We're bidding on a framework tender from a group of port and waterway authorities. They run small remotely operated vehicles to inspect quay walls, lock gates and moorings, and they want one ducted thruster that fits all of them. Figure on 1,000 a year. They measure thrust at acceptance, so the rating has to be real: 79 N (8.1 kgf) ahead in still water at 33 V, and it must also run astern. The vehicles supply 12 to 33 V and allow each thruster 13.7 A, 452 W at most. Each thruster already has a reversible 30 A sensorless three-phase speed controller on board, so we only bring out 1 m of cable with free ends.

It works down to 30 m in fresh, silty and salt water, and the crews rinse their kit afterwards. It has to go through a 120 mm round opening, cable aside, be no longer than 180 mm and weigh no more than 1.1 kg with its cable. The brackets are flat, with pairs of holes for M4 screws 12 mm apart in line with the thrust, and nothing of ours may stand up under them. These vehicles bump into walls, so allow for a 150 N sideways push on the nose. People will also pick the thing up by its cable. Some sites have weed and rope, so leave a way to add a guard later. Their depots must be able to change whatever wears with hand tools and no soldering.

Price counts in the scoring but isn't everything: aim for the middle of the market, not a toy and not offshore grade. We have the usual machine shop with CNC lathes and mills, grinding, sheet metal, welding, printing and a bench for assembly. We also have regular suppliers for castings, mouldings, rubber, extrusions, springs and wire, motors, plating and anodising.

---

**What 79 N asks of the motor**

The 120 mm opening caps the propeller. I take 79.5 mm diameter and 85 mm pitch, with estimated static coefficients of 0.45 for thrust and 0.057 for torque. Then 79 N needs 66.3 rev/s (0.45 × 1000 × 66.3² × 0.0795⁴), or 3,980 rpm. The torque is 0.057 × 1000 × 66.3² × 0.0795⁵ = 0.80 N m, so the shaft power is 331 W of the 452 W allowed.

Filling the opening would allow a propeller of about 94 mm. It would need only some 280 W, but torque grows with diameter at equal thrust, to 0.94 N m. That means about 18 % more motor, or 65 g, plus a heavier duct, and most of the mass reserve goes. I keep the smaller one.

The motor is a bought frameless set: stator 41 × 44 mm, 172 rpm/V, 0.82 N m at 4,050 rpm from 13.7 A. On a 23 mm rotor that is about 22 kPa of shear at the air gap. It drives the propeller directly. A reducer would add gears that wear.

It is wound with nine turns on each tooth. Ten would give 155 rpm/V, or 5,115 rpm unloaded at 33 V. The propeller's 0.80 N m takes off about 1,160 and leaves 3,955 rpm, which is just under 79 N with no reserve. Nine turns of thicker wire hold the same copper and lose no more speed. At 155 × 10 / 9 = 172 rpm/V they leave 5,676 − 1,160 = 4,516 rpm under the same torque, against the 3,980 needed.

**A dry pod ahead of the propeller**

A flooded motor needs no shaft seal, but silt would run in the 0.5 mm gap between rotor and stator. I choose a dry pod of 46 mm diameter and accept the seals.

The stator is bonded straight into the aluminium shell, so only 2.5 mm of metal lies between it and the water. At full load 452 − 349 = 103 W becomes heat, part of it in the cable and controller. At an estimated 0.3 K/W the winding stays within about 31 K of the water. In air this path is lost, so dry runs must be short.

**Four bars carry pod, duct and vehicle**

A casting with vanes from duct to pod would need tooling and a separate mounting foot. Instead, four 5 mm stainless rods run from the end cap to four 6061 bars, which also hold the duct. Each bar has two free M4 threads 12 mm apart between rod and duct. Nuts and screw heads are sunk level with the bar's face, to let a flat bracket seat.

The sideways push sizes the rods. 150 N on the nose, 88 mm ahead of them, makes 13.2 N m. If it acts in line with two bars, that pair takes 13.2 / 0.090 = 147 N each. Over 22 mm of free rod this bends the root to about 260 MPa, against 500 MPa yield for cold-drawn 316. A bare M4 stud, 3.1 mm at its relief, would see about 1,100 MPa. So the full rod is bonded 5 mm deep in the cap, and the stud only pulls.

The duct is a tube of 90 mm outside and 82 mm bore, 42 mm long, with a 3.5 mm radius inside both mouths because the flow reverses. A profiled nozzle would probably pull harder ahead, but needs a thicker wall and favours one direction.

**Thrust and torque through one shaft**

Ahead, the hub pushes a collar onto a cone of the shaft, and a circlip passes the load to the rear bearing. Water pressure adds 0.3 MPa × 28 mm² = 8 N, so the circlip carries 87 N, about 41 MPa on its groove. Astern, a shaft shoulder pushes the same bearing against the screwed-in seal retainer. The front bearing floats on a wave washer.

Torque passes through a 2 mm spring pin into a slot in the hub. At the 1.02 N m peak the 5 mm shaft sees roughly 64 MPa at the pin's hole.

**Keeping out 3 bar**

Two spring-loaded lip seals face the water with grease between them. They run at 1.3 m/s on hard chrome, since 316 is soft. Both sit in the retainer and come out with it.

A screwed shell would twist the motor's contacts as it closed. Mine slides on, and two M3 screws from the tail draw a ring in it against a snap ring. At 0.8 N m each gives 0.8 / (0.2 × 0.003) = 1.33 kN, so the seam is held by 2.7 kN. The nose push makes 12.4 N m there; the seam starts to open at about 2,700 N × 22 mm / 2 = 30 N m. O-rings seal the seam, the retainer and both screws. At 3 bar the thinnest shell wall behind the seal, 1.4 mm at the snap ring's groove, carries 0.3 × 23 / 1.4 = 5 MPa.

**A cable with no loose wires inside**

The 8 mm cable passes an O-ring in the cap and ends in a well. A wire clip bites into its jacket, the cores are soldered to a 20 A socket, and polyurethane resin fills the rest. Three pins on the stator plug in as the shell closes, guided by a dowel. The price is that a damaged cable costs an end cap.

**Shapes for 1,000 a year**

That number does not earn casting tools for the pod, and machined stock gives dense sealing faces. Cap, shell and duct are turned 6061, the bars are milled, and all are anodised. Shaft and rods are turned from cold-drawn 316. The propeller's twisted blades do justify a mould, in PA6-GF30. Its parting line climbs each blade, and the hub drafts both ways from it.

**Assembly and depot work**

1. Seal, clip, solder and pot the cable in the cap, then fit the rear bearing.
2. Press in the shaft with its rotor and fit the circlip and the loaded retainer.
3. Slide the shell, with stator and tie ring, over the rotor and drive the two screws.
4. Fit collar, grub screws and drive pin, then rods, bars and duct.
5. Fit propeller, washer and spinner nut.

For new seals the duct, propeller, pin and collar come off and the retainer unscrews; the shell stays on. Bearings need a puller and the shell off, which unplugs the motor without soldering. The duct screws' tips clear the propeller by only 0.25 mm as it slides past. Nylon swells in water, so a used one may need the rear screws out first.

**Check against the brief**

- Thrust 79 N at 33 V: to be tested. Held to 13.7 A, where some 349 W reach the shaft, the motor should give 79 × (349 / 331)^(2/3) = 82 N, a margin thinner than the doubt in the estimated coefficients.
- 13.7 A, 452 W: not met at full throttle unless the controller limits it; about 12.7 A expected in steady running at 79 N, still to be tested. The 1.02 N m peak while running up takes 17.8 A in the windings, where ten turns would take 16 A. Full throttle at 33 V would settle near 4,320 rpm and draw 12.7 × 10 / 9 × (4,320 / 3,980)² = 16.6 A, so the controller has to limit both. Whether the vehicles' controllers can be set to do so must be checked.
- 12 V and astern running: to be tested. Astern thrust is not calculated.
- 30 m: shell stress is low; the seals are to be tested at 3 bar.
- 120 mm opening: met, 104.6 mm over the bars' corners.
- Length 180 mm: met, 158 mm.
- Mass 1.1 kg: met, about 0.96 kg by estimate. My own budget was 876 g; the pieces take about 860 g and the cable 100 g.
- Brackets: met for the threads, a pair of M4 12 mm apart in each bar. That nothing stands proud is not shown: rod ends, nuts and screw heads are drawn exactly flush, with nothing left for tolerances. Before release the bars must become thicker and their counterbores deeper by that much, which keeps the duct screws' tips clear of the propeller.
- 150 N on the nose: rods and seam hold by calculation; the bonded sockets and the whole frame are to be tested.
- Lifting by the cable: to be tested.
- Guard: met, four M3 holes in the duct.
- Depot repair: met for propeller and seals. The bearings are pressed onto the shaft, so changing them with a hand puller is to be tested. A worn cable means a new end cap with its cable and bonded rods, which needs the same bearing work. So does a worn seal track, which means a new shaft with its bonded rotor.
- Cable with free ends, for the vehicles' controllers: met. Length 1 m: met; the coiled run comes to 1.007 m outside the pod when measured in straight steps, and its curves add a little.
- Silty and salt water: to be tested. Stainless parts sit in aluminium with no anode, so rinsing is essential.
- 1,000 a year: the processes suit it.
- Mid-market price: not costed.

**A motor that can draw too much**

The nine turns that bring the thrust also let full throttle pass the 13.7 A allowed. The limit belongs in the vehicles' controllers, so nothing in the model that follows provides it. This holds up release until the port authorities confirm that their controllers can be set.

design.py (build123d, millimetres) builds the pieces and their assembly, and ends with product, the parts list, where each made piece names the folder of its shop programs. Its other words: bodies: what moves as one, the first standing still; joins: how the copies of a body hold; joints: a tree, each at 0 in the pose drawn; flexible: thin and springy; cables: drawn only; order: each copy with the way it comes from, and how far; show: about six seconds of the product at work; stands: false if it is held, hung or bolted down; mounted: what a wall, door or bench holds; part_of: the larger machine; in_place: wound, tied or threaded where it sits; carries: the load of its use; yearly: how many are made in a year; spec: the ratings, loads, sizes and flows of such a product; drives: what moves each axis. Part 1 of 2:

FILE: design.py
"""KYI-5T ducted underwater thruster: sealed motor pod, four struts and bars, duct and three-blade propeller."""
import math

from build123d import *


# Stations (*_AT) run along the shaft from the dome's tip; angles run about it from the far side over the top.
LENGTH = 158
EDGE = 0.3  # broken edges
LEAD = 0.5  # lead-in of bores and spigots
SLIP = 0.04  # taken off a spigot that slides into its seat
BOND = 0.04  # play that retaining compound fills
PITCH = {3: 0.5, 4: 0.7, 5: 0.8}  # ISO 261 coarse threads
CLEAR = {3: 3.2, 4: 4.5}  # ISO 273 clearance holes
THREAD_SINK = 0.2  # chamfer at the mouth of a blind thread

# Shell: it is the motor's housing, so that the water cools the stator through one wall
POD_D = 46
SEAM_AT = 82.5
CROWN_R, KNUCKLE_R = 50, 14  # the dome's two radii
SHELL_BORE, SHELL_FLOOR, SHELL_CORNER_R = 39.5, 9.5, 2.5  # room for the front end turns
SPIGOT_SEAT_D = 42  # centres the tie ring and the cap
GLAND_D, GLAND_L = 42.5, 6.5  # smooth bore on which the O-ring seals
RAMP_L, RAMP_H = 1.2, 0.4  # ramp that eases a rubber seal in

# End cap
CAP_L, CAP_R = 20.5, 12
SPIGOT_L, SPIGOT_D = 10, 42.4
ORING_ID, ORING_CORD = 39, 1.5
GROOVE_D, GROOVE_W, GROOVE_FROM_SEAM = 40.1, 2.1, 1.9  # squeezes the O-ring by a fifth
CAP_FACE_AT = SEAM_AT - SPIGOT_L
CAP_END_AT = SEAM_AT + CAP_L

# Frameless motor: twelve slots, ten poles, 9 turns of 0.95 wire on each tooth, cast in heat-conducting epoxy
STATOR_D, STATOR_BORE, STACK_L, STACK_AT = 41, 24, 44, 14.5
SLOTS, TOOTH_W, SHOE_T, YOKE_T, SLOT_MOUTH = 12, 3.1, 0.8, 1.8, 1.5
END_TURN_L, COIL_T = 4, 1.75
RESIN_D, RESIN_BORE, RESIN_FRONT_L, RESIN_REAR_L = 38.5, 25, 4.5, 5.5
POLES, ROTOR_D, ROTOR_BORE, SLEEVE_T, MAGNET_T, POLE_GAP = 10, 23, 8, 0.2, 2.5, 1
RING_D, RING_T = 23.6, 2  # brass balance rings; they stand proud of the magnets and guide them through the stator
KEY_W, KEY_L, KEYWAY_DEPTH = 2, 10, 1.2  # DIN 6885 A
KEY_AT = STACK_AT + STACK_L / 2

# Two bearings: the one in the cap is clamped and takes the thrust both ways, the one in the dome floats on a wave washer
JOURNAL_D, JOURNAL_FIT = 6, 0.004  # ground to k5
BEARING_D, BEARING_W, BALL_CIRCLE_D, BALL_D = 13, 5, 9.5, 2  # 686
FRONT_BEARING_AT, OUTPUT_BEARING_AT = 4, 84.5
ABUTMENT_D = 11.4  # shoulders that bear on the outer ring alone
WAVE_H, WAVE_T, WAVE_ID, WAVE_OD, WAVES = 1, 0.12, 10, 12.6, 3  # preload washer as fitted, about 7 N
WAVE_PRESS = 0.2  # it is drawn so far into the bearing
WAVE_SEAT_D = 12.75  # the floor of the reamed seat stays as drilled
CLIP_GROOVE_D, CLIP_GROOVE_W, CLIP_T, CLIP_BACK, CLIP_LUG, CLIP_EYE_D = 5.7, 0.8, 0.7, 1.3, 2.7, 1.2  # DIN 471, 6 x 0.7
WAVE_AT = FRONT_BEARING_AT - WAVE_H

# Seal retainer: it screws into the cap, clamps the bearing, and comes out with both shaft seals
SEAL_D, SEAL_W, SEAL_SUNK = 12, 4, 0.3  # DIN 3760 form, 6 x 12 x 4
SPACER_L, SPACER_BORE, SPACER_PLAY = 1.7, 9, 0.1  # grease chamber
RETAINER_THREAD, RETAINER_PITCH = 16, 1  # M16 x 1
RETAINER_THREAD_AT, NECK_AT = 93.1, 98.8  # the thread runs from the one to the O-ring's neck
CAP_RELIEF_D, CAP_RELIEF_W, NECK_RELIEF_D, NECK_RELIEF_W = 16.3, 1.5, 14.6, 1.2  # thread reliefs
NECK_GLAND_D = 18.4  # squeezes the O-ring by a fifth
RETAINER_D, RETAINER_T, RETAINER_PLAY, RETAINER_GAP = POD_D - 2 * CAP_R, 1.8, 0.1, 0.2  # the flange stays clear of the floor of its recess
SPANNER_D, SPANNER_L, SPANNER_R = 2, 1.2, 8.5  # two holes for a pin driver
CLIP_ROOM_L, THROAT_D = 1.5, 7.5  # room for the circlip, and the wall that backs the seals
RETAINER_AT = OUTPUT_BEARING_AT + BEARING_W
RETAINER_L = CAP_END_AT - RETAINER_AT
OUTER_SEAL_AT = CAP_END_AT - SEAL_SUNK - SEAL_W
SPACER_AT = OUTER_SEAL_AT - SPACER_L
INNER_SEAL_AT = SPACER_AT - SEAL_W

# The shell goes on without turning: two sealed screws from the tail draw a ring in it against a snap ring, and shut the seam with 2.7 kN
TIE_RING_AT, TIE_RING_T, TIE_RING_BORE, TIE_RING_FLOAT = 64.5, 6, 26, 0.2
SNAP_T, SNAP_W, SNAP_GAP, SNAP_GROOVE_D, SNAP_GROOVE_W = 1.5, 2.3, 12, 43.2, 1.6  # SB 42
TIE_SCREW, TIE_SCREW_L, TIE_SCREW_R, TIE_SCREW_ANGLES = 3, 30, 16, (70, 250)  # opposite each other, clear of the struts and the cable's well
TIE_SEAT_AT, TIE_CBORE_D = 94.5, 7.5
TIE_WASHER_D, TIE_WASHER_T = 7, 0.5  # ISO 7089
TIE_CORD, TIE_GLAND_D, TIE_GLAND_L = 1, 4.45, 1.5  # an O-ring on the screw's plain shank, squeezed by a quarter
TIE_SINK_D, TIE_SINK_ANGLE = 5, 60  # leads that O-ring into its gland
TIE_GUIDE_D, TIE_GUIDE_L = 3.05, 3  # reamed under the gland; it centres the shank in its O-ring
DOWEL_D, DOWEL_L, DOWEL_ANGLE, DOWEL_HOLE, DOWEL_IN = 3, 16, 0, 3.1, 9  # ISO 2338; it finds the cap 2 before the pins meet their socket
SNAP_AT = TIE_RING_AT + TIE_RING_T
TIE_GUIDE_AT = TIE_SEAT_AT - TIE_GLAND_L - TIE_GUIDE_L

# Cable entry: an O-ring seals on the jacket, a clip grips it, and resin in the well behind holds its end, the cores and the socket
PORT_D, PORT_SINK_D, PORT_AT, CABLE_ANGLE = 8.3, 9.3, 89.5, 180
PORT_RING_ID, PORT_GROOVE_D, PORT_GROOVE_R = 7.5, 10.3, 19.3  # squeezes the O-ring by 23 %
PLUG_R, PLUG_W, PLUG_T, PLUG_L, PLUG_SEAT_L, PLUG_PLAY = 15.4, 14.6, 5.6, 8, 2, 0.1  # the socket's housing and its seat in the cap
CONTACT_PITCH, CONTACT_D, CONTACT_L, PHASE_PIN_D, PHASE_PIN_IN = 3.5, 2.6, 11.5, 2, 6
PLUG_GAP = 0.3  # between the socket and the boss round the stator's pins
NOTCH_CORNER_R, NOTCH_END_R = 3.2, 18.6  # the tie ring's notch, which that boss clocks
WELL_CORNER_R, WELL_FLOOR_AT, SUMP_FLOOR_AT = 3, 90, 94.8  # the sump lets the resin round the jacket
WELL_CORNERS = [(PLUG_R, -3), (PLUG_R, 3), (10.7, 2.3), (10.7, -2.3)]  # the corners' centres, along and across the port
GRIP_WIRE, GRIP_BITE = 1.5, 0.6  # the clip's wire, and how far it sinks into the jacket
POTTING_AT = CAP_FACE_AT + PLUG_SEAT_L
PLUG_AT = POTTING_AT - PLUG_L

# Duct
DUCT_D, DUCT_BORE, DUCT_L, LIP_R = 90, 82, 42, 3.5
GUARD_HOLE, GUARD_HOLE_IN, GUARD_HOLES = 3, 5, 4  # spare M3 holes midway between the bars
DUCT_AT = LENGTH - DUCT_L

# Bars and struts
BARS, BAR_ANGLE = 4, 45
BAR_L, BAR_W, BAR_T, BAR_END_R = 75, 11.5, 7, 5
BAR_AT = SEAM_AT
FRAME_SCREW, DUCT_SCREW_L = 4, 8  # M4 throughout the frame; the screws' tips stand 1 into the duct, either side of the blades
STRUT_AT, MOUNTS_AT, DUCT_SCREWS_AT = 88, (98, 110), (123, 148)  # the vehicle bolts to the two free M4 holes
NUT_CBORE_D, NUT_CBORE_L, HEAD_CBORE_D, HEAD_CBORE_L = 10.2, 5, 7.5, 4
BAR_EDGE = 0.15  # bright chamfer round the outer face, the front end and the counterbores
STRUT_D, STUD_L = 5, 7
STUD_HOLE, FOOT_STUD_L, STUD_RELIEF_D, STUD_RELIEF_W = 4.1, 6, 3.1, 1.2
SOCKET_D, SOCKET_L, SOCKET_TAP_L = 5.05, 5, 7.1  # the full rod is bonded in the cap and takes the bending, so that the stud only pulls
SOCKET_SINK_D = 5.6
STRUT_FOOT_R = POD_D / 2 - SOCKET_L
STRUT_L = DUCT_D / 2 - STRUT_FOOT_R
BAR_ANGLES = [BAR_ANGLE + 360 / BARS * k for k in range(BARS)]

# Propeller
PROP_D, PROP_PITCH, BLADES, BLADE_ANGLE = 79.5, 85, 3, -26  # it passes the tips of the duct screws
HUB_D, HUB_L, HUB_AT = 16, 21, 126
BLADE_MID = 11.5  # where the blade's centre line leaves the hub
# Blade sections: distance from the axis, leading and trailing edge from the centre line, thickness.
BLADE_ROWS = [(5, -3.5, 3.2, 3.2), (11, -6.7, 7, 2.8), (17, -9.3, 10.6, 2.4), (23, -11.2, 13.4, 2.1), (29, -12.6, 15.2, 1.8), (35, -13.4, 15.9, 1.5), (41, -13.7, 15.9, 1.3)]
BLADE_EDGE, FACE_SHARE = 0.8, 0.2  # land at the edges; the share of the belly that lies on the pressure face
ROOT_D, ROOT_R = 15.4, 1.2  # the blend between blade and hub
DRAFT = 0.6
PARTING_LOW, PARTING_HIGH, PARTING_FALL = 2.5, 20, (40, 60)  # the mould's parting climbs each blade and falls between these angles
HUB_BORE = 5.05  # reamed
CORE_D, CORE_R, CORE_L, CORE_ANGLE = 2.8, 5, 18, 80  # holes from both ends thin the hub's wall
SLOT_W, SLOT_L = 2.4, 2.6  # drive slot in the hub's front face; the pin's free ends, up to 2.25 across, clear its floor and the collar
PIN_D, PIN_L = 2, 14  # drive pin
DRIVE_ANGLE = BLADE_ANGLE + CORE_ANGLE  # slot, pin and grub screws lie in one plane
PIN_AT = HUB_AT + SLOT_L / 2

# Collar, washer, spinner and shaft
COLLAR_D, COLLAR_L = 11, 8.5
CONE_D, CONE_ANGLE = 6.2, 60  # the collar seats on a cone of the shaft, which also leads the seals' lips onto their track
GRUB, GRUB_L, GRUB_AT = 3, 5, 121
FLAT_DEPTH = 0.5  # the grub screws' seats
WASHER_D, WASHER_T, WASHER_BORE = 11, 1, 5.3
SPINNER_D, SPINNER_NOSE_D, SPINNER_NOSE_L, SPINNER_TIP_D, SPINNER_FLANK_R, SPINNER_NOSE_R = 10.4, 6, 1.3, 3, 32, 1.8
TOMMY_D, TOMMY_AT, TOMMY_ANGLE = 2, 155.2, 112  # cross hole for the tightening pin
SPINNER_TAP_L = 7.2
SHAFT_D, SHAFT_SLIP = 5, 0.02  # the bearing slips over the seal track, and the collar over the shaft
SHAFT_AT, SHAFT_END_AT, SHAFT_THREAD_L = FRONT_BEARING_AT, 154, 8
BODY_D, BODY_STEP_L = 9, 2  # between the rotor and the output bearing; its ends are their shoulders
UNDERCUT = 0.15  # lets the wheel run out at each shoulder
CHROME_T = 0.025  # hard chrome on the seal track, which is ground so much smaller
TRACK_D = JOURNAL_D - SHAFT_SLIP - 2 * CHROME_T
COLLAR_AT = HUB_AT - COLLAR_L
WASHER_AT = HUB_AT + HUB_L
SPINNER_AT = WASHER_AT + WASHER_T
SPINNER_L = LENGTH - SPINNER_AT

# Cable
CABLE_D, WIRE_D, STRANDS_D = 8, 2.2, 1.4
WRAP_D, WRAP_L, FIBRE_D = 6.6, 1.5, 1.2  # the white wrap and the aramid cord under the jacket
JACKET_END_R, WIRE_GAP = 13, 2.4
WIRE_BEND_R, WIRE_BEND_FROM_R = 3 * WIRE_D, 15.8  # the cores' half turn in the well
GRIP_R = (CABLE_D + GRIP_WIRE) / 2 - GRIP_BITE
GRIP_LEG_L = SUMP_FLOOR_AT - PORT_AT
COIL = [(87, -46, 39), (85, -68, 34), (80, -90, 29), (68, -122, 23), (48, -130, 18), (29, -124, 14), (20, -91, 10), (25, -70, 10), (42, -57, 14), (63, -57, 20), (81, -70, 22),
        (88, -90, 20), (79, -124, 19), (61, -136, 18), (40, -138, 16), (21, -127, 15), (13, -92, 15), (17, -71, 14), (32, -54, 16), (53, -48, 19), (74, -53, 24), (90, -68, 28),
        (95, -90, 30), (89, -125, 28), (74, -140, 22), (54, -147, 16), (33, -143, 11), (17, -127, 7), (12, -91, 5), (18, -70, 4), (33, -53, 6), (54, -46, 10), (74, -53, 16),
        (89, -68, 20), (99, -88, 21), (99, -124, 18), (86, -139, 12), (65, -143, 7), (46, -133, 6), (33, -103, 11), (22, -87, 19)]
TAILS = {"black plastic": (-10, 7, 1), "red plastic": (-6, 11, 1), "white plastic": (-8, 10, -2)}  # each core's free end, from the jacket's
FIBRE_TAIL = (-8, 7, 2)
TINNED_L = 3
TIE_W, TIE_T, TIE_R, TIE_HEAD = 3.6, 1, 4.2, 4.5
SERRATION_PITCH, SERRATION_W, SERRATION_DEPTH = 1.2, 2.4, 0.2
TIE = Plane((87, -68.5, 27), x_dir=(3, 1, 0), z_dir=(1, -3, 0))
TIE_STRANDS = [(-2, 7.5), (-6, -5), (2, -7), (3, 1)]  # where the four turns pass through the tie

KNUCKLE_OFF = POD_D / 2 - KNUCKLE_R
DOME_L = CROWN_R - math.sqrt((CROWN_R - KNUCKLE_R) ** 2 - KNUCKLE_OFF**2)
CORNER_DROP = (DUCT_D / 2 + BAR_T + BAR_W / 2) * math.sin(math.radians(BAR_ANGLE))
TILT = math.atan2(CORNER_DROP - KNUCKLE_OFF, BAR_AT - DOME_L) - math.asin(KNUCKLE_R / math.hypot(CORNER_DROP - KNUCKLE_OFF, BAR_AT - DOME_L))
POD = Plane((0, 0, CORNER_DROP * math.cos(TILT) - BAR_AT * math.sin(TILT)), x_dir=(0, 1, 0), z_dir=(math.cos(TILT), 0, math.sin(TILT)))
UPWARD = (Align.CENTER, Align.CENTER, Align.MIN)
DOWNWARD = (Align.CENTER, Align.CENTER, Align.MAX)


def polar(r, angle, z=0):
    return Vector(r * math.cos(math.radians(angle)), r * math.sin(math.radians(angle)), z)


def radial(r, angle, z):
    """A place on a round piece that faces outward, with its x along the axis."""
    return Plane(polar(r, angle, z), x_dir=(0, 0, 1), z_dir=polar(1, angle)).location


def half_section(*corners):
    """The half section through corners (r, z); a third number is the radius of an arc that ends there, positive if it turns clockwise."""
    with BuildSketch(Plane.XZ) as section:
        with BuildLine():
            for start, end in zip(corners, [*corners[1:], corners[0][:2]]):
                if len(end) == 3:
                    RadiusArc(start[:2], end[:2], end[2])
                else:
                    Line(start[:2], end)
        make_face()
    return section.sketch


def band(inner_d, outer_d, low, high):
    """The half section of a plain ring or groove."""
    return half_section((inner_d / 2, low), (outer_d / 2, low), (outer_d / 2, high), (inner_d / 2, high))


def toward_port(z):
    """A plane across the axis, with its x toward the cable."""
    return Plane((0, 0, z), x_dir=polar(1, CABLE_ANGLE), z_dir=(0, 0, 1))


def rounded(corners, radius):
    """The outline that runs round two or more corners at a radius."""
    with BuildSketch() as outline:
        if len(corners) == 2:
            SlotCenterPoint((Vector(corners[0]) + Vector(corners[1])) / 2, corners[1], 2 * radius)
        else:
            Polygon(*corners, align=None)
            offset(amount=radius)
    return outline.sketch


def plug_corners():
    return [(PLUG_R, side * (PLUG_W - PLUG_T) / 2) for side in (-1, 1)]


def contact_places():
    return [(PLUG_R, side * CONTACT_PITCH) for side in (-1, 0, 1)]


def tapped(d, depth, sink=THREAD_SINK, point=118):
    """The cutter of a blind tapped hole below z = 0: countersink, thread, and the tap drill two pitches deeper with its point."""
    core = (d - PITCH[d]) / 2
    floor = -depth - 2 * PITCH[d]
    tip = floor - core * math.tan(math.radians(90 - point / 2))
    with BuildPart() as hole:
        revolve(half_section((0, 0), (0, tip), (core, floor), (core, -depth), (d / 2, -depth), (d / 2, -THREAD_SINK), (d / 2 + sink, 0)), Axis.Z)
    return hole.part


def shell_outside():
    blend_r = KNUCKLE_OFF * CROWN_R / (CROWN_R - KNUCKLE_R)
    blend_z = CROWN_R - math.sqrt(CROWN_R**2 - blend_r**2)
    return [(0, 0), (blend_r, blend_z, -CROWN_R), (POD_D / 2, DOME_L, -KNUCKLE_R), (POD_D / 2, SEAM_AT - EDGE / 2), (POD_D / 2 - EDGE / 2, SEAM_AT)]


def shell_inside():
    """From the mouth to the floor: the seats of the O-ring, of spigot and tie ring, and of the stator on its shoulder."""
    gland_end, ledge = SEAM_AT - GLAND_L, TIE_RING_AT - TIE_RING_FLOAT
    return [(GLAND_D / 2 + RAMP_H, SEAM_AT), (GLAND_D / 2, SEAM_AT - RAMP_L), (GLAND_D / 2, gland_end), (SPIGOT_SEAT_D / 2, gland_end - LEAD), (SPIGOT_SEAT_D / 2, ledge + LEAD), (STATOR_D / 2, ledge),
            (STATOR_D / 2, STACK_AT), (SHELL_BORE / 2, STACK_AT), (SHELL_BORE / 2, SHELL_FLOOR + SHELL_CORNER_R), (SHELL_BORE / 2 - SHELL_CORNER_R, SHELL_FLOOR, SHELL_CORNER_R)]


def make_shell():
    seat = [(BEARING_D / 2 + LEAD, SHELL_FLOOR), (BEARING_D / 2, SHELL_FLOOR - LEAD), (BEARING_D / 2, WAVE_AT + LEAD), (WAVE_SEAT_D / 2, WAVE_AT + LEAD), (WAVE_SEAT_D / 2, WAVE_AT)]  # for the front bearing
    with BuildPart() as shell:
        revolve(half_section(*shell_outside(), *shell_inside(), *seat, (0, WAVE_AT)), Axis.Z)
        revolve(band(STATOR_D, SNAP_GROOVE_D, SNAP_AT + SNAP_T - SNAP_GROOVE_W, SNAP_AT + SNAP_T), Axis.Z, mode=Mode.SUBTRACT)  # snap ring's groove
    return shell.part


def cap_spigot():
    pilot, land = (SPIGOT_SEAT_D - SLIP) / 2, LEAD - GLAND_L
    return [(pilot - LEAD, -SPIGOT_L), (pilot, LEAD - SPIGOT_L), (pilot, land), (SPIGOT_D / 2, land + LEAD), (SPIGOT_D / 2, 0), (POD_D / 2 - EDGE / 2, 0), (POD_D / 2, EDGE / 2)]


def cap_tail():
    return [(POD_D / 2, CAP_L - CAP_R), (POD_D / 2 - CAP_R, CAP_L, -CAP_R)]


def cap_bore(thread_d=RETAINER_THREAD):
    """From the tail to the bearing's shoulder: the seats of the retainer's flange, O-ring, thread and nose."""
    recess, neck, relief, shoulder = (at - SEAM_AT for at in (CAP_END_AT - RETAINER_T - RETAINER_GAP, NECK_AT, RETAINER_THREAD_AT - CAP_RELIEF_W, OUTPUT_BEARING_AT))
    return [(RETAINER_D / 2, CAP_L), (RETAINER_D / 2, recess), (NECK_GLAND_D / 2 + RAMP_H / 2, recess), (NECK_GLAND_D / 2, recess - RAMP_L / 2), (NECK_GLAND_D / 2, neck),
            (RETAINER_THREAD / 2 + THREAD_SINK, neck), (thread_d / 2, neck - THREAD_SINK - (RETAINER_THREAD - thread_d) / 2), (thread_d / 2, relief),
            (BEARING_D / 2 + EDGE, relief), (BEARING_D / 2, relief - LEAD), (BEARING_D / 2, shoulder), (ABUTMENT_D / 2, shoulder)]


def make_end_cap():
    """Its origin is on the seam."""
    relief, port = RETAINER_THREAD_AT - SEAM_AT, PORT_AT - SEAM_AT
    strut_hole = tapped(FRAME_SCREW, SOCKET_TAP_L, sink=0)
    pockets = [(rounded(plug_corners(), (PLUG_T + PLUG_PLAY) / 2), POTTING_AT), (rounded(WELL_CORNERS, WELL_CORNER_R), WELL_FLOOR_AT), (rounded(WELL_CORNERS[:2], WELL_CORNER_R), SUMP_FLOOR_AT)]
    with BuildPart() as cap:
        revolve(half_section(*cap_spigot(), *cap_tail(), *cap_bore()[1:], (ABUTMENT_D / 2, -SPIGOT_L)), Axis.Z)
        revolve(band(BEARING_D + 2 * EDGE, CAP_RELIEF_D, relief - CAP_RELIEF_W, relief), Axis.Z, mode=Mode.SUBTRACT)  # thread relief
        revolve(band(GROOVE_D, POD_D, -GROOVE_FROM_SEAM - GROOVE_W, -GROOVE_FROM_SEAM), Axis.Z, mode=Mode.SUBTRACT)  # O-ring groove
        for outline, floor in pockets:
            extrude(toward_port(-SPIGOT_L) * outline, floor - CAP_FACE_AT, mode=Mode.SUBTRACT)  # socket's seat, well and sump
        with Locations(radial(POD_D / 2, CABLE_ANGLE, port)):
            CounterSinkHole(PORT_D / 2, PORT_SINK_D / 2, POD_D / 2 - PLUG_R, 90)
        with Locations(radial(PORT_GROOVE_R, CABLE_ANGLE, port)):
            Cylinder(PORT_GROOVE_D / 2, GROOVE_W, align=UPWARD, mode=Mode.SUBTRACT)
        with Locations(*[radial(POD_D / 2, angle, STRUT_AT - SEAM_AT) for angle in BAR_ANGLES]):
            CounterSinkHole(SOCKET_D / 2, SOCKET_SINK_D / 2, SOCKET_L, 90)
        with Locations(*[radial(STRUT_FOOT_R, angle, STRUT_AT - SEAM_AT) for angle in BAR_ANGLES]):
            add(strut_hole, mode=Mode.SUBTRACT)
        with Locations(*[polar(TIE_SCREW_R, angle, TIE_SEAT_AT - SEAM_AT) for angle in TIE_SCREW_ANGLES]):
            CounterSinkHole(TIE_GUIDE_D / 2, TIE_SINK_D / 2, counter_sink_angle=TIE_SINK_ANGLE)
            Cylinder(TIE_GLAND_D / 2, TIE_GLAND_L, align=DOWNWARD, mode=Mode.SUBTRACT)
            Cylinder(TIE_CBORE_D / 2, CAP_L, align=UPWARD, mode=Mode.SUBTRACT)
        with Locations(*[polar(TIE_SCREW_R, angle, -SPIGOT_L) for angle in TIE_SCREW_ANGLES]):
            Cylinder(CLEAR[TIE_SCREW] / 2, TIE_GUIDE_AT - CAP_FACE_AT, align=UPWARD, mode=Mode.SUBTRACT)
        with Locations(Location(polar(TIE_SCREW_R, DOWEL_ANGLE, -SPIGOT_L), (180, 0, 0))):
            CounterSinkHole(DOWEL_HOLE / 2, DOWEL_HOLE / 2 + LEAD, DOWEL_IN, 90)
    return cap.part


def make_duct():
    with BuildPart() as duct:
        revolve(band(DUCT_BORE, DUCT_D, 0, DUCT_L), Axis.Z)
        fillet(duct.edges().filter_by(GeomType.CIRCLE).group_by(SortBy.RADIUS)[0], LIP_R)
        chamfer(duct.edges().filter_by(GeomType.CIRCLE).group_by(SortBy.RADIUS)[-1], EDGE / 2)
        with Locations(*[radial(DUCT_D / 2, angle, at - DUCT_AT) for angle in BAR_ANGLES for at in DUCT_SCREWS_AT]):
            Hole(FRAME_SCREW / 2, DUCT_D - DUCT_BORE)
        with Locations(*[radial(DUCT_D / 2, 360 / GUARD_HOLES * k, GUARD_HOLE_IN) for k in range(GUARD_HOLES)]):
            CounterSinkHole(GUARD_HOLE / 2, GUARD_HOLE / 2 + EDGE, DUCT_D - DUCT_BORE, 90)
    return duct.part


def make_bar():
    """Along x from its front end, with the face that lies on the duct at z = 0."""
    with BuildPart() as bar:
        Box(BAR_L, BAR_W, BAR_T, align=(Align.MIN, Align.CENTER, Align.MIN))
        chamfer(bar.edges().filter_by(Axis.Z).group_by(Axis.X)[0], BAR_EDGE)
        chamfer(bar.edges().group_by(Axis.Z)[-1], BAR_EDGE)
        with BuildSketch(Plane.XZ) as side:
            Rectangle(BAR_L, BAR_T, align=Align.MIN)
            fillet(side.vertices().group_by(Axis.X)[-1].sort_by(Axis.Y)[-1], BAR_END_R)
        extrude(amount=BAR_W, both=True, mode=Mode.INTERSECT)
        with Locations((STRUT_AT - BAR_AT, 0, BAR_T)):
            Hole(STUD_HOLE / 2)
            CounterSinkHole(NUT_CBORE_D / 2, NUT_CBORE_D / 2 + BAR_EDGE, NUT_CBORE_L, 90)
        with Locations(*[(at - BAR_AT, 0, BAR_T) for at in MOUNTS_AT]):
            CounterSinkHole(FRAME_SCREW / 2, FRAME_SCREW / 2 + EDGE, counter_sink_angle=90)
        with Locations(*[(at - BAR_AT, 0, BAR_T) for at in DUCT_SCREWS_AT]):
            Hole(CLEAR[FRAME_SCREW] / 2)
            CounterSinkHole(HEAD_CBORE_D / 2, HEAD_CBORE_D / 2 + BAR_EDGE, HEAD_CBORE_L, 90)
    return bar.part


def strut_stud(length):
    """From a stud's tip to the body, with the shoulder at z = 0."""
    return [(FRAME_SCREW / 2 - LEAD, -length), (FRAME_SCREW / 2, LEAD - length), (FRAME_SCREW / 2, 0), (STRUT_D / 2, 0)]


def make_strut():
    outer = [(r, STRUT_L - z) for r, z in reversed(strut_stud(STUD_L))]
    with BuildPart() as strut:
        revolve(half_section((0, -FOOT_STUD_L), *strut_stud(FOOT_STUD_L), *outer, (0, STRUT_L + STUD_L)), Axis.Z)
        revolve(band(STUD_RELIEF_D, FRAME_SCREW, -STUD_RELIEF_W, 0), Axis.Z, mode=Mode.SUBTRACT)  # lets the inner shoulder seat
    return strut.part


def blade_section(out, lead, trail, thick):
    """A lens on the pitch helix, fuller on the back, with a land at each edge."""
    face, back = [], []
    for k in range(7):
        across = lead + (trail - lead) * k / 6
        helix = BLADE_MID + PROP_PITCH * math.atan2(across, out) / math.tau
        steep = math.hypot(1, PROP_PITCH / (math.tau * max(math.hypot(out, across), HUB_D / 2)))
        belly = (thick - BLADE_EDGE) * (1 - (k / 3 - 1) ** 2)
        face.append((across, helix + steep * (BLADE_EDGE / 2 + belly * FACE_SHARE)))
        back.append((across, helix - steep * (BLADE_EDGE / 2 + belly * (1 - FACE_SHARE))))
    steps = [k / 6 for k in range(7)]
    top, bottom = (Edge.make_spline([Vector(out, *p) for p in side], parameters=steps) for side in (face, back[::-1]))
    return Face(Wire([top, Edge.make_line(top @ 1, bottom @ 0), bottom, Edge.make_line(bottom @ 1, top @ 0)]))


def blades():
    """The blades on a core a little inside the hub, trimmed to the duct and blended at their roots."""
    sections = [blade_section(*row) for row in BLADE_ROWS]
    with BuildPart() as blade:
        loft(sections)
        Cylinder(PROP_D / 2, HUB_L, rotation=(0, 0, 180), align=UPWARD, mode=Mode.INTERSECT)
    with BuildPart() as star:
        Cylinder(ROOT_D / 2, HUB_L, rotation=(0, 0, 180), align=UPWARD)
        with PolarLocations(0, BLADES):
            add(blade.part)
        roots = [edge for edge in star.edges().filter_by(GeomType.BSPLINE) if math.hypot((edge @ 0.5).X, (edge @ 0.5).Y) < HUB_D / 2]
        fillet(roots, ROOT_R)
    return star.part


def front_half(reach):
    """All that lies in front of the mould's parting, out to reach: a floor, and a ridge under each blade."""
    sections = []
    for k in range(-1, 9):
        z = PARTING_LOW + (PARTING_HIGH - PARTING_LOW) * k / 8
        ends = (z - BLADE_MID) * 360 / PROP_PITCH, PARTING_FALL[1] + (PARTING_FALL[0] - PARTING_FALL[1]) * k / 8
        near, far = (Edge.make_three_point_arc(*(polar(r, a, z) for a in angles)) for r, angles in ((CORE_R, (ends[0], sum(ends) / 2, ends[1])), (reach - 1, (ends[1], sum(ends) / 2, ends[0]))))
        sections.append(Face(Wire([near, Edge.make_line(near @ 1, far @ 0), far, Edge.make_line(far @ 1, near @ 0)])))
    with BuildPart() as ridge:
        loft(sections)
    with BuildPart() as half:
        with Locations((0, 0, PARTING_LOW)):
            Cylinder(reach, HUB_L, align=DOWNWARD)
        with PolarLocations(0, BLADES):
            add(ridge.part)
    return half.part


def hub_cones():
    """The hub as the rear half and as the front half of the mould form it: each draws off toward its own end."""
    taper = HUB_L * math.tan(math.radians(DRAFT))
    return half_section((0, 0), (HUB_D / 2 + taper, 0), (HUB_D / 2, HUB_L), (0, HUB_L)), half_section((0, 0), (HUB_D / 2 - taper, 0), (HUB_D / 2, HUB_L), (0, HUB_L))


def hub_cores(rear):
    """The hollows that open to the hub's rear or front."""
    taper = CORE_L * math.tan(math.radians(DRAFT))
    with BuildPart() as cores:
        with Locations((0, 0, HUB_L * rear)), PolarLocations(CORE_R, BLADES, CORE_ANGLE + 180 * (not rear)):
            Cone(CORE_D / 2, CORE_D / 2 - taper, CORE_L, rotation=(180 * rear, 0, 0), align=UPWARD)
        if not rear:
            Box(HUB_D + 2, SLOT_W, SLOT_L, rotation=(0, 0, CORE_ANGLE), align=UPWARD)
    return cores.part


def make_propeller():
    rear_cone, front_cone = hub_cones()
    parting, star, hollows = front_half(HUB_D), blades(), [hub_cores(rear) for rear in (True, False)]
    with BuildPart() as relief:
        add(parting)
        revolve(front_cone, Axis.Z, mode=Mode.SUBTRACT)
    with BuildPart() as propeller:
        revolve(rear_cone, Axis.Z)
        add(relief.part, mode=Mode.SUBTRACT)  # draft both ways from the parting line
        add(star)
        for hollow in hollows:
            add(hollow, mode=Mode.SUBTRACT)
        Hole(HUB_BORE / 2)
    return propeller.part


def spinner_outside():
    """From the tip to the base."""
    return [(SPINNER_TIP_D / 2, SPINNER_L), (SPINNER_NOSE_D / 2, SPINNER_L - SPINNER_NOSE_L, SPINNER_NOSE_R), (SPINNER_D / 2, 0, SPINNER_FLANK_R)]


def make_spinner_nut():
    thread = tapped(SHAFT_D, SPINNER_TAP_L, point=180)
    with BuildPart() as spinner:
        revolve(half_section((0, SPINNER_L), *spinner_outside(), (0, 0)), Axis.Z)
        add(thread, rotation=(180, 0, 0), mode=Mode.SUBTRACT)
        with Locations(radial(0, 0, TOMMY_AT - SPINNER_AT)):
            Cylinder(TOMMY_D / 2, SPINNER_D, mode=Mode.SUBTRACT)
    return spinner.part


def make_propeller_washer():
    with BuildPart() as washer:
        revolve(band(WASHER_BORE, WASHER_D, 0, WASHER_T), Axis.Z)
        chamfer(washer.edges().filter_by(GeomType.CIRCLE).group_by(SortBy.RADIUS)[-1].sort_by(Axis.Z)[-1], EDGE)
    return washer.part


def cone_depth(d):
    """How far behind the collar's front face its seat has this diameter."""
    return (CONE_D - d) / 2 / math.tan(math.radians(CONE_ANGLE / 2))


def make_drive_collar():
    r = COLLAR_D / 2
    with BuildPart() as collar:
        revolve(half_section((CONE_D / 2, 0), (r - EDGE, 0), (r, EDGE), (r, COLLAR_L), (SHAFT_D / 2, COLLAR_L), (SHAFT_D / 2, cone_depth(SHAFT_D))), Axis.Z)
        with Locations(radial(0, 0, GRUB_AT - COLLAR_AT)):
            Cylinder(GRUB / 2, 2 * COLLAR_D, mode=Mode.SUBTRACT)
    return collar.part


def shaft_steps():
    """Diameter, start and end of the front journal, rotor seat, body, bearing's shoulder, output journal, seal track, and the seat of collar and hub."""
    journal, rotor_seat, hub_seat = JOURNAL_D + JOURNAL_FIT, ROTOR_BORE - BOND, SHAFT_D - SHAFT_SLIP
    front, body, step = FRONT_BEARING_AT + BEARING_W, STACK_AT + STACK_L + RING_T, OUTPUT_BEARING_AT - BODY_STEP_L
    steps = [(journal, SHAFT_AT, front), (rotor_seat, front, body), (BODY_D, body, step), (ROTOR_BORE, step, OUTPUT_BEARING_AT), (journal, OUTPUT_BEARING_AT, RETAINER_AT),
             (TRACK_D, RETAINER_AT, COLLAR_AT + cone_depth(TRACK_D)), (hub_seat, COLLAR_AT + cone_depth(hub_seat), SHAFT_END_AT - SHAFT_THREAD_L)]
    return [(d, start - SHAFT_AT, end - SHAFT_AT) for d, start, end in steps]


def shaft_grooves():
    """Diameter and start of the three undercuts and the circlip's groove."""
    front, rotor_seat, _, _, output, _, _ = shaft_steps()
    return [(JOURNAL_D - 2 * UNDERCUT, front[2] - CLIP_GROOVE_W), (ROTOR_BORE - 2 * UNDERCUT, rotor_seat[2] - CLIP_GROOVE_W), (JOURNAL_D - 2 * UNDERCUT, output[1]), (CLIP_GROOVE_D, output[2])]


def make_shaft():
    end = SHAFT_END_AT - SHAFT_AT
    outline = [(d / 2, z) for d, *ends in shaft_steps() for z in ends]
    thread = [(SHAFT_D / 2, end - SHAFT_THREAD_L), (SHAFT_D / 2, end - LEAD), (SHAFT_D / 2 - LEAD, end)]
    with BuildPart() as shaft:
        revolve(half_section((0, 0), (JOURNAL_D / 2 - LEAD, 0), (outline[0][0], LEAD), *outline[1:], *thread, (0, end)), Axis.Z)
        for d, start in shaft_grooves():
            revolve(band(d, BODY_D, start, start + CLIP_GROOVE_W), Axis.Z, mode=Mode.SUBTRACT)
        with BuildSketch(radial(ROTOR_BORE / 2 - KEYWAY_DEPTH, 0, KEY_AT - SHAFT_AT)):
            SlotOverall(KEY_L, KEY_W)
        extrude(amount=KEY_W, mode=Mode.SUBTRACT)  # keyway
        with Locations(*[radial(SHAFT_D / 2 - FLAT_DEPTH, angle, GRUB_AT - SHAFT_AT) for angle in (0, 180)]):
            Box(GRUB, SHAFT_D, 1, align=UPWARD, mode=Mode.SUBTRACT)
        with Locations(radial(0, 0, PIN_AT - SHAFT_AT)):
            Cylinder(PIN_D / 2, 2 * SHAFT_D, mode=Mode.SUBTRACT)
    return shaft.part


def tie_ring_outside():
    """From the face that looks toward the stator to the one that bears on the snap ring."""
    r = (SPIGOT_SEAT_D - SLIP) / 2
    return [(r - LEAD, 0), (r, LEAD), (r, TIE_RING_T)]


def notch_corners():
    across = (PLUG_W + PLUG_PLAY) / 2 - NOTCH_CORNER_R
    end, start = NOTCH_END_R - NOTCH_CORNER_R, TIE_RING_BORE / 2 - 2 * NOTCH_CORNER_R
    return [(end, -across), (end, across), (start, across), (start, -across)]


def make_tie_ring():
    notch = rounded(notch_corners(), NOTCH_CORNER_R)
    with BuildPart() as ring:
        revolve(half_section(*tie_ring_outside(), (TIE_RING_BORE / 2, TIE_RING_T), (TIE_RING_BORE / 2, LEAD), (TIE_RING_BORE / 2 + LEAD, 0)), Axis.Z)
        extrude(toward_port(0) * notch, TIE_RING_T, mode=Mode.SUBTRACT)
        with Locations(*[polar(TIE_SCREW_R, angle, TIE_RING_T) for angle in TIE_SCREW_ANGLES]):
            CounterSinkHole(TIE_SCREW / 2, TIE_SCREW / 2 + EDGE, counter_sink_angle=90)
        with Locations(polar(TIE_SCREW_R, DOWEL_ANGLE, TIE_RING_T)):
            CounterSinkHole(DOWEL_D / 2, DOWEL_D / 2 + EDGE, counter_sink_angle=90)
    return ring.part


def ring_outside():
    """From the outer face to the one that lies on the rotor."""
    return [(RING_D / 2 - LEAD, RING_T), (RING_D / 2, RING_T - 2 * LEAD), (RING_D / 2, 0)]


def make_balance_ring():
    with BuildPart() as ring:
        revolve(half_section(*ring_outside(), (ROTOR_BORE / 2, 0), (ROTOR_BORE / 2, RING_T)), Axis.Z)
    return ring.part


def make_seal_spacer():
    with BuildPart() as spacer:
        revolve(band(SPACER_BORE, SEAL_D - SPACER_PLAY, 0, SPACER_L), Axis.Z)
    return spacer.part


def retainer_outside():
    """From the nose that bears on the bearing to the flange's outer face."""
    nose, start, flange = (BEARING_D - SLIP) / 2, RETAINER_THREAD_AT - RETAINER_AT, (RETAINER_D - RETAINER_PLAY) / 2
    root = start - (RETAINER_THREAD / 2 - nose)
    return [(nose - EDGE / 2, 0), (nose, EDGE), (nose, root), (RETAINER_THREAD / 2, start), (RETAINER_THREAD / 2, RETAINER_L - RETAINER_T), (flange, RETAINER_L - RETAINER_T), (flange, RETAINER_L)]


def retainer_seal_bore():
    floor = INNER_SEAL_AT - RETAINER_AT
    return [(SEAL_D / 2 + RAMP_H / 2, RETAINER_L), (SEAL_D / 2, RETAINER_L - RAMP_L / 2), (SEAL_D / 2, floor), (THROAT_D / 2, floor)]


def make_seal_retainer():
    neck = NECK_AT - RETAINER_AT
    with BuildPart() as retainer:
        revolve(half_section(*retainer_outside(), *retainer_seal_bore(), (THROAT_D / 2, CLIP_ROOM_L), (ABUTMENT_D / 2, CLIP_ROOM_L), (ABUTMENT_D / 2, 0)), Axis.Z)
        revolve(band(NECK_RELIEF_D, RETAINER_D, neck - NECK_RELIEF_W, neck), Axis.Z, mode=Mode.SUBTRACT)
        with Locations((0, 0, RETAINER_L)), PolarLocations(SPANNER_R, 2):
            Hole(SPANNER_D / 2, SPANNER_L)
    return retainer.part


def make_cable_clip():
    """A staple that is pushed over the jacket; the cable runs along x through its origin."""
    with BuildPart() as clip:
        with BuildLine(Plane.YZ) as wire:
            Line((-GRIP_R, GRIP_LEG_L), (-GRIP_R, 0))
            ThreePointArc((-GRIP_R, 0), (0, -GRIP_R), (GRIP_R, 0))
            Line((GRIP_R, 0), (GRIP_R, GRIP_LEG_L))
        with BuildSketch(Plane.XY.offset(GRIP_LEG_L)), Locations((0, -GRIP_R)):
            Circle(GRIP_WIRE / 2)
        sweep(path=wire.line)
    return clip.part


# Bought parts


def stator_slots():
    """The room between the teeth, closed by their shoes."""
    with BuildSketch() as slots:
        Circle(STATOR_D / 2 - YOKE_T)
        Circle(STATOR_BORE / 2 + SHOE_T, mode=Mode.SUBTRACT)
        with PolarLocations(STATOR_D / 4, SLOTS):
            Rectangle(STATOR_D / 2, TOOTH_W, mode=Mode.SUBTRACT)
    return slots.sketch


def make_stator():
    slots = stator_slots()
    with BuildPart() as stator:
        with BuildSketch():
            Circle((STATOR_D - BOND) / 2)
            Circle(STATOR_BORE / 2, mode=Mode.SUBTRACT)
            add(slots, mode=Mode.SUBTRACT)
            with PolarLocations(STATOR_BORE / 2 + SHOE_T / 2, SLOTS, 180 / SLOTS):
                Rectangle(3 * SHOE_T, SLOT_MOUTH, mode=Mode.SUBTRACT)
        extrude(amount=STACK_L)
    return stator.part


def make_stator_winding():
    inner, outer = STATOR_BORE / 2 + SHOE_T + 0.1, STATOR_D / 2 - YOKE_T - 0.1
    with BuildPart() as coil:
        with BuildSketch(Plane.YZ.offset(inner - 1)), Locations((0, STACK_L / 2)):
            RectangleRounded(TOOTH_W + 2 * COIL_T, STACK_L + 2 * END_TURN_L - 2, COIL_T)
            Rectangle(TOOTH_W, STACK_L, mode=Mode.SUBTRACT)
        extrude(amount=outer - inner + 1)
    with BuildPart() as winding:
        with PolarLocations(0, SLOTS):
            add(coil.part)
        revolve(band(2 * inner, 2 * outer, STACK_L + END_TURN_L - 1.5, STACK_L + END_TURN_L), Axis.Z)  # star point and phase links, as one ring
        revolve(band(2 * inner, 2 * outer, -END_TURN_L, STACK_L + END_TURN_L), Axis.Z, mode=Mode.INTERSECT)
    return winding.part


def make_stator_resin():
    """It fills the slots, covers the end turns and carries the three pins in a boss."""
    slots, winding, boss, top = stator_slots(), make_stator_winding(), rounded(plug_corners(), PLUG_T / 2), STACK_L + RESIN_REAR_L
    with BuildPart() as resin:
        revolve(band(RESIN_BORE, RESIN_D, -RESIN_FRONT_L, 0), Axis.Z)
        chamfer(resin.edges().group_by(Axis.Z)[0].sort_by(SortBy.RADIUS)[-1], 2 * LEAD)
        extrude(slots, STACK_L)
        revolve(band(RESIN_BORE, RESIN_D, STACK_L, top), Axis.Z)
        extrude(toward_port(top) * boss, PLUG_AT - PLUG_GAP - STACK_AT - top)
        add(winding, mode=Mode.SUBTRACT)
        with Locations(toward_port(STACK_L + END_TURN_L)), Locations(*contact_places()):
            Cylinder(PHASE_PIN_D / 2, PLUG_L, align=UPWARD, mode=Mode.SUBTRACT)
    return resin.part


def make_phase_pin():
    with BuildPart() as pin:
        Cylinder(PHASE_PIN_D / 2, PLUG_AT + PHASE_PIN_IN - (STACK_AT + STACK_L + END_TURN_L), align=UPWARD)
        chamfer(pin.edges().sort_by(Axis.Z)[-1], LEAD)
    return pin.part


def make_rotor():
    with BuildPart() as rotor:
        revolve(band(ROTOR_BORE, ROTOR_D - 2 * (SLEEVE_T + MAGNET_T), 0, STACK_L), Axis.Z)
        Box(ROTOR_BORE / 2 - KEYWAY_DEPTH + KEY_W + 0.1, KEY_W, STACK_L, align=(Align.MIN, Align.CENTER, Align.MIN), mode=Mode.SUBTRACT)
    return rotor.part


def make_rotor_magnet():
    """A neodymium ring, notched between its poles."""
    with BuildPart() as magnet:
        revolve(band(ROTOR_D - 2 * (SLEEVE_T + MAGNET_T), ROTOR_D - 2 * SLEEVE_T, 0, STACK_L), Axis.Z)
        with PolarLocations(ROTOR_D / 2, POLES, 180 / POLES):
            Box(1.5 * MAGNET_T, POLE_GAP, STACK_L, align=UPWARD, mode=Mode.SUBTRACT)
    return magnet.part


def make_rotor_sleeve():
    with BuildPart() as sleeve:
        revolve(band(ROTOR_D - 2 * SLEEVE_T, ROTOR_D, 0, STACK_L), Axis.Z)
    return sleeve.part


def make_bearing_inner():
    with BuildPart() as ring:
        revolve(band(JOURNAL_D, 8.2, 0, BEARING_W), Axis.Z)
        with Locations((0, 0, BEARING_W / 2)):
            Torus(BALL_CIRCLE_D / 2, BALL_D / 2 + 0.02, mode=Mode.SUBTRACT)
    return ring.part


def make_bearing_outer():
    with BuildPart() as ring:
        revolve(band(8.8, BEARING_D, 0, BEARING_W), Axis.Z)
        chamfer(ring.edges().filter_by(GeomType.CIRCLE).group_by(SortBy.RADIUS)[-1], 0.2)
        for z in (0, BEARING_W - 0.3):
            revolve(band(JOURNAL_D, ABUTMENT_D, z, z + 0.3), Axis.Z, mode=Mode.SUBTRACT)  # the shields lie below the faces
        with Locations((0, 0, BEARING_W / 2)):
            Torus(BALL_CIRCLE_D / 2, BALL_D / 2)  # the row of balls
    return ring.part


def make_wave_washer():
    half_wave = 180 / WAVES
    sections = []
    for k in range(9):
        z = (WAVE_H + WAVE_PRESS - WAVE_T) * (1 - math.cos(math.pi * k / 8)) / 2
        sections.append(band(WAVE_ID, WAVE_OD, z, z + WAVE_T).rotate(Axis.Z, half_wave * k / 8))
    with BuildPart() as wave:
        loft(sections)
        mirror(about=Plane.XZ)
    with BuildPart() as washer:
        with PolarLocations(0, WAVES):
            add(wave.part)
    return washer.part


def make_circlip():
    r = CLIP_GROOVE_D / 2
    with BuildPart() as clip:
        with BuildSketch():
            Circle(r + CLIP_LUG)
            Rectangle(2 * CLIP_GROOVE_D, 2 * CLIP_LUG, align=(Align.MIN, Align.CENTER), mode=Mode.INTERSECT)
            with Locations((-CLIP_BACK / 4, 0)):
                Circle(r + CLIP_BACK * 3 / 4)
            Circle(r, mode=Mode.SUBTRACT)
            Rectangle(2 * CLIP_GROOVE_D, CLIP_T, align=(Align.MIN, Align.CENTER), mode=Mode.SUBTRACT)
            with Locations((r + CLIP_LUG / 2 - 0.3, 0)), GridLocations(1, CLIP_LUG + 0.3, 1, 2):
                Circle(CLIP_EYE_D / 2, mode=Mode.SUBTRACT)
        extrude(amount=CLIP_T)
    return clip.part

def make_snap_ring():
    with BuildPart() as ring:
        revolve(band(SNAP_GROOVE_D - 2 * SNAP_W, SNAP_GROOVE_D, 0, SNAP_T), Axis.Z)
        Box(POD_D, SNAP_GAP, SNAP_T, align=(Align.MIN, Align.CENTER, Align.MIN), mode=Mode.SUBTRACT)
    return ring.part


def make_lip_seal():
    """Its open side, which faces the water, is at the top; case and lip are drawn with their oversize."""
    case, lip = SEAL_D / 2 + 0.08, JOURNAL_D / 2 - 0.1
    with BuildPart() as seal:
        revolve(half_section((3.3, 0), (case - 0.3, 0), (case, 0.5), (case, SEAL_W), (5, SEAL_W), (5, 1), (3.8, 1), (3.6, 2.2), (3.6, 3.2), (3.8, 3.6), (3.4, 3.6), (lip, 2.9), (3.2, 2)), Axis.Z)
    return seal.part


def make_seal_spring():
    with BuildPart() as spring:
        with Locations((0, 0, 2.8)):
            Torus(4, 0.4)
    return spring.part


def make_seal_grease():
    with BuildPart() as grease:
        revolve(band(JOURNAL_D + SPACER_PLAY, SPACER_BORE - BOND, 0, SPACER_L), Axis.Z)
    return grease.part


def make_o_ring(inner_d, outer_d, cord=ORING_CORD):
    """Midway between the two diameters that squeeze it."""
    with BuildPart() as ring:
        Torus((inner_d + outer_d) / 4, cord / 2)
    return ring.part


def make_key():
    with BuildPart() as key:
        with BuildSketch():
            SlotOverall(KEY_L, KEY_W)
        extrude(amount=KEY_W)
    return key.part


def make_spring_pin(d, length):
    """Drawn at the size of its hole; free, it is 0.13 to 0.25 larger."""
    with BuildPart() as pin:
        Cylinder(d / 2, length, align=UPWARD)
        chamfer(pin.edges().filter_by(GeomType.CIRCLE), 0.2)
        Hole(0.3 * d)
    return pin.part


def make_dowel():
    with BuildPart() as dowel:
        Cylinder(DOWEL_D / 2, DOWEL_L, align=UPWARD)
        chamfer(dowel.edges().filter_by(GeomType.CIRCLE), EDGE)
    return dowel.part


def make_tie_washer():
    with BuildPart() as washer:
        revolve(band(CLEAR[TIE_SCREW], TIE_WASHER_D, 0, TIE_WASHER_T), Axis.Z)
    return washer.part


def key_socket(across, top):
    with BuildSketch(Plane.XY.offset(top)) as socket:
        RegularPolygon(across / 2, 6, major_radius=False)
    return socket.sketch


def make_cap_screw(d, length, head_d, key):
    """Its tip is cupped, as thread rolling leaves it."""
    tip = 0.12 * d
    with BuildPart() as screw:
        revolve(half_section((0, tip / 2 - length), (d / 4, tip / 2 - length), (d / 3, -length), (d / 2 - tip, -length), (d / 2, tip - length), (d / 2, 0),
                             (head_d / 2, 0), (head_d / 2, 0.9 * d), (head_d / 2 - 0.1 * d, d), (0, d)), Axis.Z)
        extrude(key_socket(key, d), -0.55 * d, mode=Mode.SUBTRACT)
    return screw.part


def make_grub_screw():
    with BuildPart() as screw:
        Cylinder(GRUB / 2, GRUB_L, align=DOWNWARD)
        chamfer(screw.edges().sort_by(Axis.Z)[0], 0.35)
        extrude(key_socket(1.5, 0), -2, mode=Mode.SUBTRACT)
    return screw.part


def make_lock_nut():
    with BuildPart() as nut:
        extrude(key_socket(7, 0), 3.2)
        revolve(half_section((0, 0), (3.5, 0), (4.1, 0.4), (4.1, 2.8), (3.5, 3.2), (0, 3.2)), Axis.Z, mode=Mode.INTERSECT)
        Hole(FRAME_SCREW / 2)
        revolve(half_section((2.9, 3.2), (3.3, 3.2), (3.3, 4.4), (2.7, 5, -0.6), (2.7, 4.7), (2.9, 4.7)), Axis.Z)  # the collar, rolled over the insert
    return nut.part


def make_nut_insert():
    with BuildPart() as insert:
        revolve(band(FRAME_SCREW, 5.8, 3.2, 4.7), Axis.Z)
    return insert.part


def make_socket():
    """Its origin is on the shaft's axis, level with its mouth."""
    outline = rounded(plug_corners(), PLUG_T / 2)
    with BuildPart() as socket:
        extrude(toward_port(0) * outline, PLUG_L)
        chamfer(socket.edges().group_by(Axis.Z)[0], LEAD)
        with Locations(toward_port(0)), Locations(*contact_places()):
            Hole(CONTACT_D / 2)
    return socket.part


def make_socket_contact():
    """A sprung barrel for the pin, and behind it a solid tail with a cross hole for the core."""
    r, bore = CONTACT_D / 2, PHASE_PIN_D / 2 - 0.02
    with BuildPart() as contact:
        revolve(half_section((r, 0), (r, CONTACT_L), (0, CONTACT_L), (0, PHASE_PIN_IN + 1), (bore, PHASE_PIN_IN + 1), (bore, LEAD), (r - 0.1, 0)), Axis.Z)
        with Locations(radial(0, CABLE_ANGLE, PORT_AT - 2 * WIRE_BEND_R - PLUG_AT)):
            Cylinder(STRANDS_D / 2, 2 * CONTACT_D, mode=Mode.SUBTRACT)
    return contact.part


def core_arc(side):
    """One core's half turn from inside the jacket to its contact."""
    start, end = (toward_port(z).from_local_coords((WIRE_BEND_FROM_R, side * gap)) for z, gap in ((PORT_AT, WIRE_GAP), (PORT_AT - 2 * WIRE_BEND_R, CONTACT_PITCH)))
    return Edge.make_tangent_arc(start, polar(-1, CABLE_ANGLE), end)


def core_way(side):
    """Places and directions along a core, from the jacket's end to the contact's side."""
    arc, steps = core_arc(side), 6
    first, last = (math.asin((WIRE_BEND_FROM_R - r) / arc.radius) / math.pi for r in (JACKET_END_R, PLUG_R - CONTACT_D / 2))
    shares = [first + (1 - last - first) * k / steps for k in range(steps + 1)]
    return [(arc @ share, arc % share) for share in shares]


def make_potting():
    """The resin in the cap's well, round the jacket, its clip, the cores and the contacts' tails; its origin is on the shaft's axis at the dome's tip."""
    well, sump = (rounded(corners, WELL_CORNER_R - BOND / 2) for corners in (WELL_CORNERS, WELL_CORNERS[:2]))
    clip = make_cable_clip()
    with BuildPart() as potting:
        extrude(toward_port(POTTING_AT) * well, WELL_FLOOR_AT - POTTING_AT)
        extrude(toward_port(WELL_FLOOR_AT) * sump, SUMP_FLOOR_AT - WELL_FLOOR_AT)
        with Locations(radial(JACKET_END_R, CABLE_ANGLE, PORT_AT)):
            Cylinder(CABLE_D / 2, POD_D / 2, align=UPWARD, mode=Mode.SUBTRACT)
        with Locations(polar(PLUG_R, CABLE_ANGLE, PORT_AT)):
            add(clip, mode=Mode.SUBTRACT)
        with Locations(toward_port(PLUG_AT)), Locations(*contact_places()):
            Cylinder(CONTACT_D / 2, CONTACT_L, align=UPWARD, mode=Mode.SUBTRACT)
        for arc in map(core_arc, (-1, 0, 1)):
            with BuildSketch(Plane(arc @ 0, z_dir=arc % 0)):
                Circle(WIRE_D / 2)
            sweep(path=arc, mode=Mode.SUBTRACT)
    return potting.part


def make_cable_tie():
    outside, inside = rounded(TIE_STRANDS, TIE_R + TIE_T), rounded(TIE_STRANDS, TIE_R)
    rim = outside.face().outer_wire()
    count = round(rim.length / SERRATION_PITCH)
    with BuildPart() as tie:
        extrude(outside, TIE_W / 2, both=True)
        with Locations(*[Plane(rim @ (k / count), x_dir=rim % (k / count), z_dir=(0, 0, 1)) for k in range(count)]):
            Box(SERRATION_PITCH / 2, 2 * SERRATION_DEPTH, SERRATION_W, mode=Mode.SUBTRACT)
        with Locations(Vector(TIE_STRANDS[1]) - Vector(TIE_R + TIE_HEAD / 2, 0)):
            Box(TIE_HEAD, TIE_HEAD, TIE_HEAD + 1)
        extrude(inside, TIE_HEAD, both=True, mode=Mode.SUBTRACT)
    return tie.part


def on_axis(at, angle=0, flip=False):
    return POD.location * Pos(0, 0, at) * Rot(0, 0, angle) * Rot(180 * flip, 0, 0)


def on_side(r, angle, at):
    return POD.location * radial(r, angle, at)


def off_axis(r, angle, at):
    return POD.location * Pos(polar(r, angle, at))


def on_contacts(at):
    return [POD.location * Pos(toward_port(at).from_local_coords(place)) for place in contact_places()]


def point(place):
    return list(POD.from_local_coords(Vector(place)))


def way(direction):
    return list(POD.from_local_coords(Vector(direction)) - POD.origin)


def copies(name, count):
    return [f"{name}-{k + 1}" for k in range(count)]


def made(name, material, finish, **more):
    return {name: {"folder": name.lower().replace(" ", "_"), "material": material, "finish": finish, **more}}


def thread(male, d, start, end, pitch=None):
    return {"male": male, "d": d, "pitch": pitch or PITCH[d], "from": [0, 0, start], "to": [0, 0, end]}


def from_outside(name, angles, travel=20):
    """One step for each copy that comes in along a radius."""
    return [{"put": [copy], "from": way(polar(1, angle)), "travel": travel} for copy, angle in zip(copies(name, len(angles)), angles)]


def sealed_screw(k):
    """A tie screw goes in with its washer, which its O-ring keeps on."""
    slipped_on = [{"put": [f"{name}-{k}"], "from": way((0, 0, -1)), "travel": TIE_SCREW_L + 5} for name in ("Tie washer", "Screw seal")]
    return [{"group": f"screw {k}", "steps": [{"put": [f"Tie screw-{k}"]}, *slipped_on]}, {"put": [f"@screw {k}"], "from": way((0, 0, 1)), "travel": 45}]


def cables():
    outward, end = way(polar(1, CABLE_ANGLE)), Vector(COIL[-1])
    onward, mean_tail = (end - Vector(COIL[-2])).normalized(), sum(map(Vector, TAILS.values()), Vector()) / len(TAILS)
    runs = [{"d": CABLE_D, "finish": "black plastic", "through": [*(["frame", point(polar(r, CABLE_ANGLE, PORT_AT)), outward] for r in (JACKET_END_R, POD_D / 2)), *(["frame", list(place)] for place in COIL)]},
            {"d": WRAP_D, "finish": "white plastic", "through": [["frame", list(end + onward * WRAP_L * k)] for k in (-1, 1)]},
            {"d": FIBRE_D, "finish": "#e6d9a0 plastic", "through": [["frame", list(end)], ["frame", list(end + Vector(FIBRE_TAIL))]]}]
    for side, (colour, tail) in zip((-1, 0, 1), TAILS.items()):
        runs.append({"d": WIRE_D, "finish": colour, "through": [["frame", point(place), way(heading)] for place, heading in core_way(side)]})
        tip, heading = end + Vector(tail), Vector(tail).normalized()
        root = end + (Vector(tail) - mean_tail) / 2
        runs.append({"d": WIRE_D, "finish": colour, "through": [["frame", list(root - heading)], ["frame", list(tip - heading * TINNED_L)]]})
        runs.append({"d": STRANDS_D, "finish": "tin", "through": [["frame", list(tip - heading * TINNED_L)], ["frame", list(tip)]]})
    return runs


if __name__ == "__main__":
    bar, strut, nut, insert = make_bar(), make_strut(), make_lock_nut(), make_nut_insert()
    duct_screw, tie_screw = make_cap_screw(FRAME_SCREW, DUCT_SCREW_L, 7, 3), make_cap_screw(TIE_SCREW, TIE_SCREW_L, 5.5, 2.5)
    tie_washer, screw_seal = make_tie_washer(), make_o_ring(TIE_SCREW, TIE_GLAND_D, TIE_CORD)
    ring, grub, contact, phase_pin = make_balance_ring(), make_grub_screw(), make_socket_contact(), make_phase_pin()
    inner_ring, outer_ring, seal, seal_spring = make_bearing_inner(), make_bearing_outer(), make_lip_seal(), make_seal_spring()
    bearings_at, seals_at = (FRONT_BEARING_AT, OUTPUT_BEARING_AT), (INNER_SEAL_AT, OUTER_SEAL_AT)
    assembly = Compound(children=[
        on_axis(SEAM_AT) * make_end_cap(),  # End cap-1
        on_axis(0) * make_shell(),  # Shell-1
        on_axis(DUCT_AT) * make_duct(),  # Duct-1
        *[on_side(DUCT_D / 2, angle, BAR_AT) * bar for angle in BAR_ANGLES],  # Bar
        *[on_side(STRUT_FOOT_R, angle, STRUT_AT) * strut for angle in BAR_ANGLES],  # Strut
        *[on_side(DUCT_D / 2 + BAR_T - NUT_CBORE_L, angle, STRUT_AT) * nut for angle in BAR_ANGLES],  # Lock nut
        *[on_side(DUCT_D / 2 + BAR_T - NUT_CBORE_L, angle, STRUT_AT) * insert for angle in BAR_ANGLES],  # Nut insert
        *[on_side(DUCT_D / 2 + BAR_T - HEAD_CBORE_L, angle, at) * duct_screw for angle in BAR_ANGLES for at in DUCT_SCREWS_AT],  # Duct screw
        on_axis(SEAM_AT - GROOVE_FROM_SEAM - GROOVE_W / 2) * make_o_ring(GROOVE_D, GLAND_D),  # O-ring-1
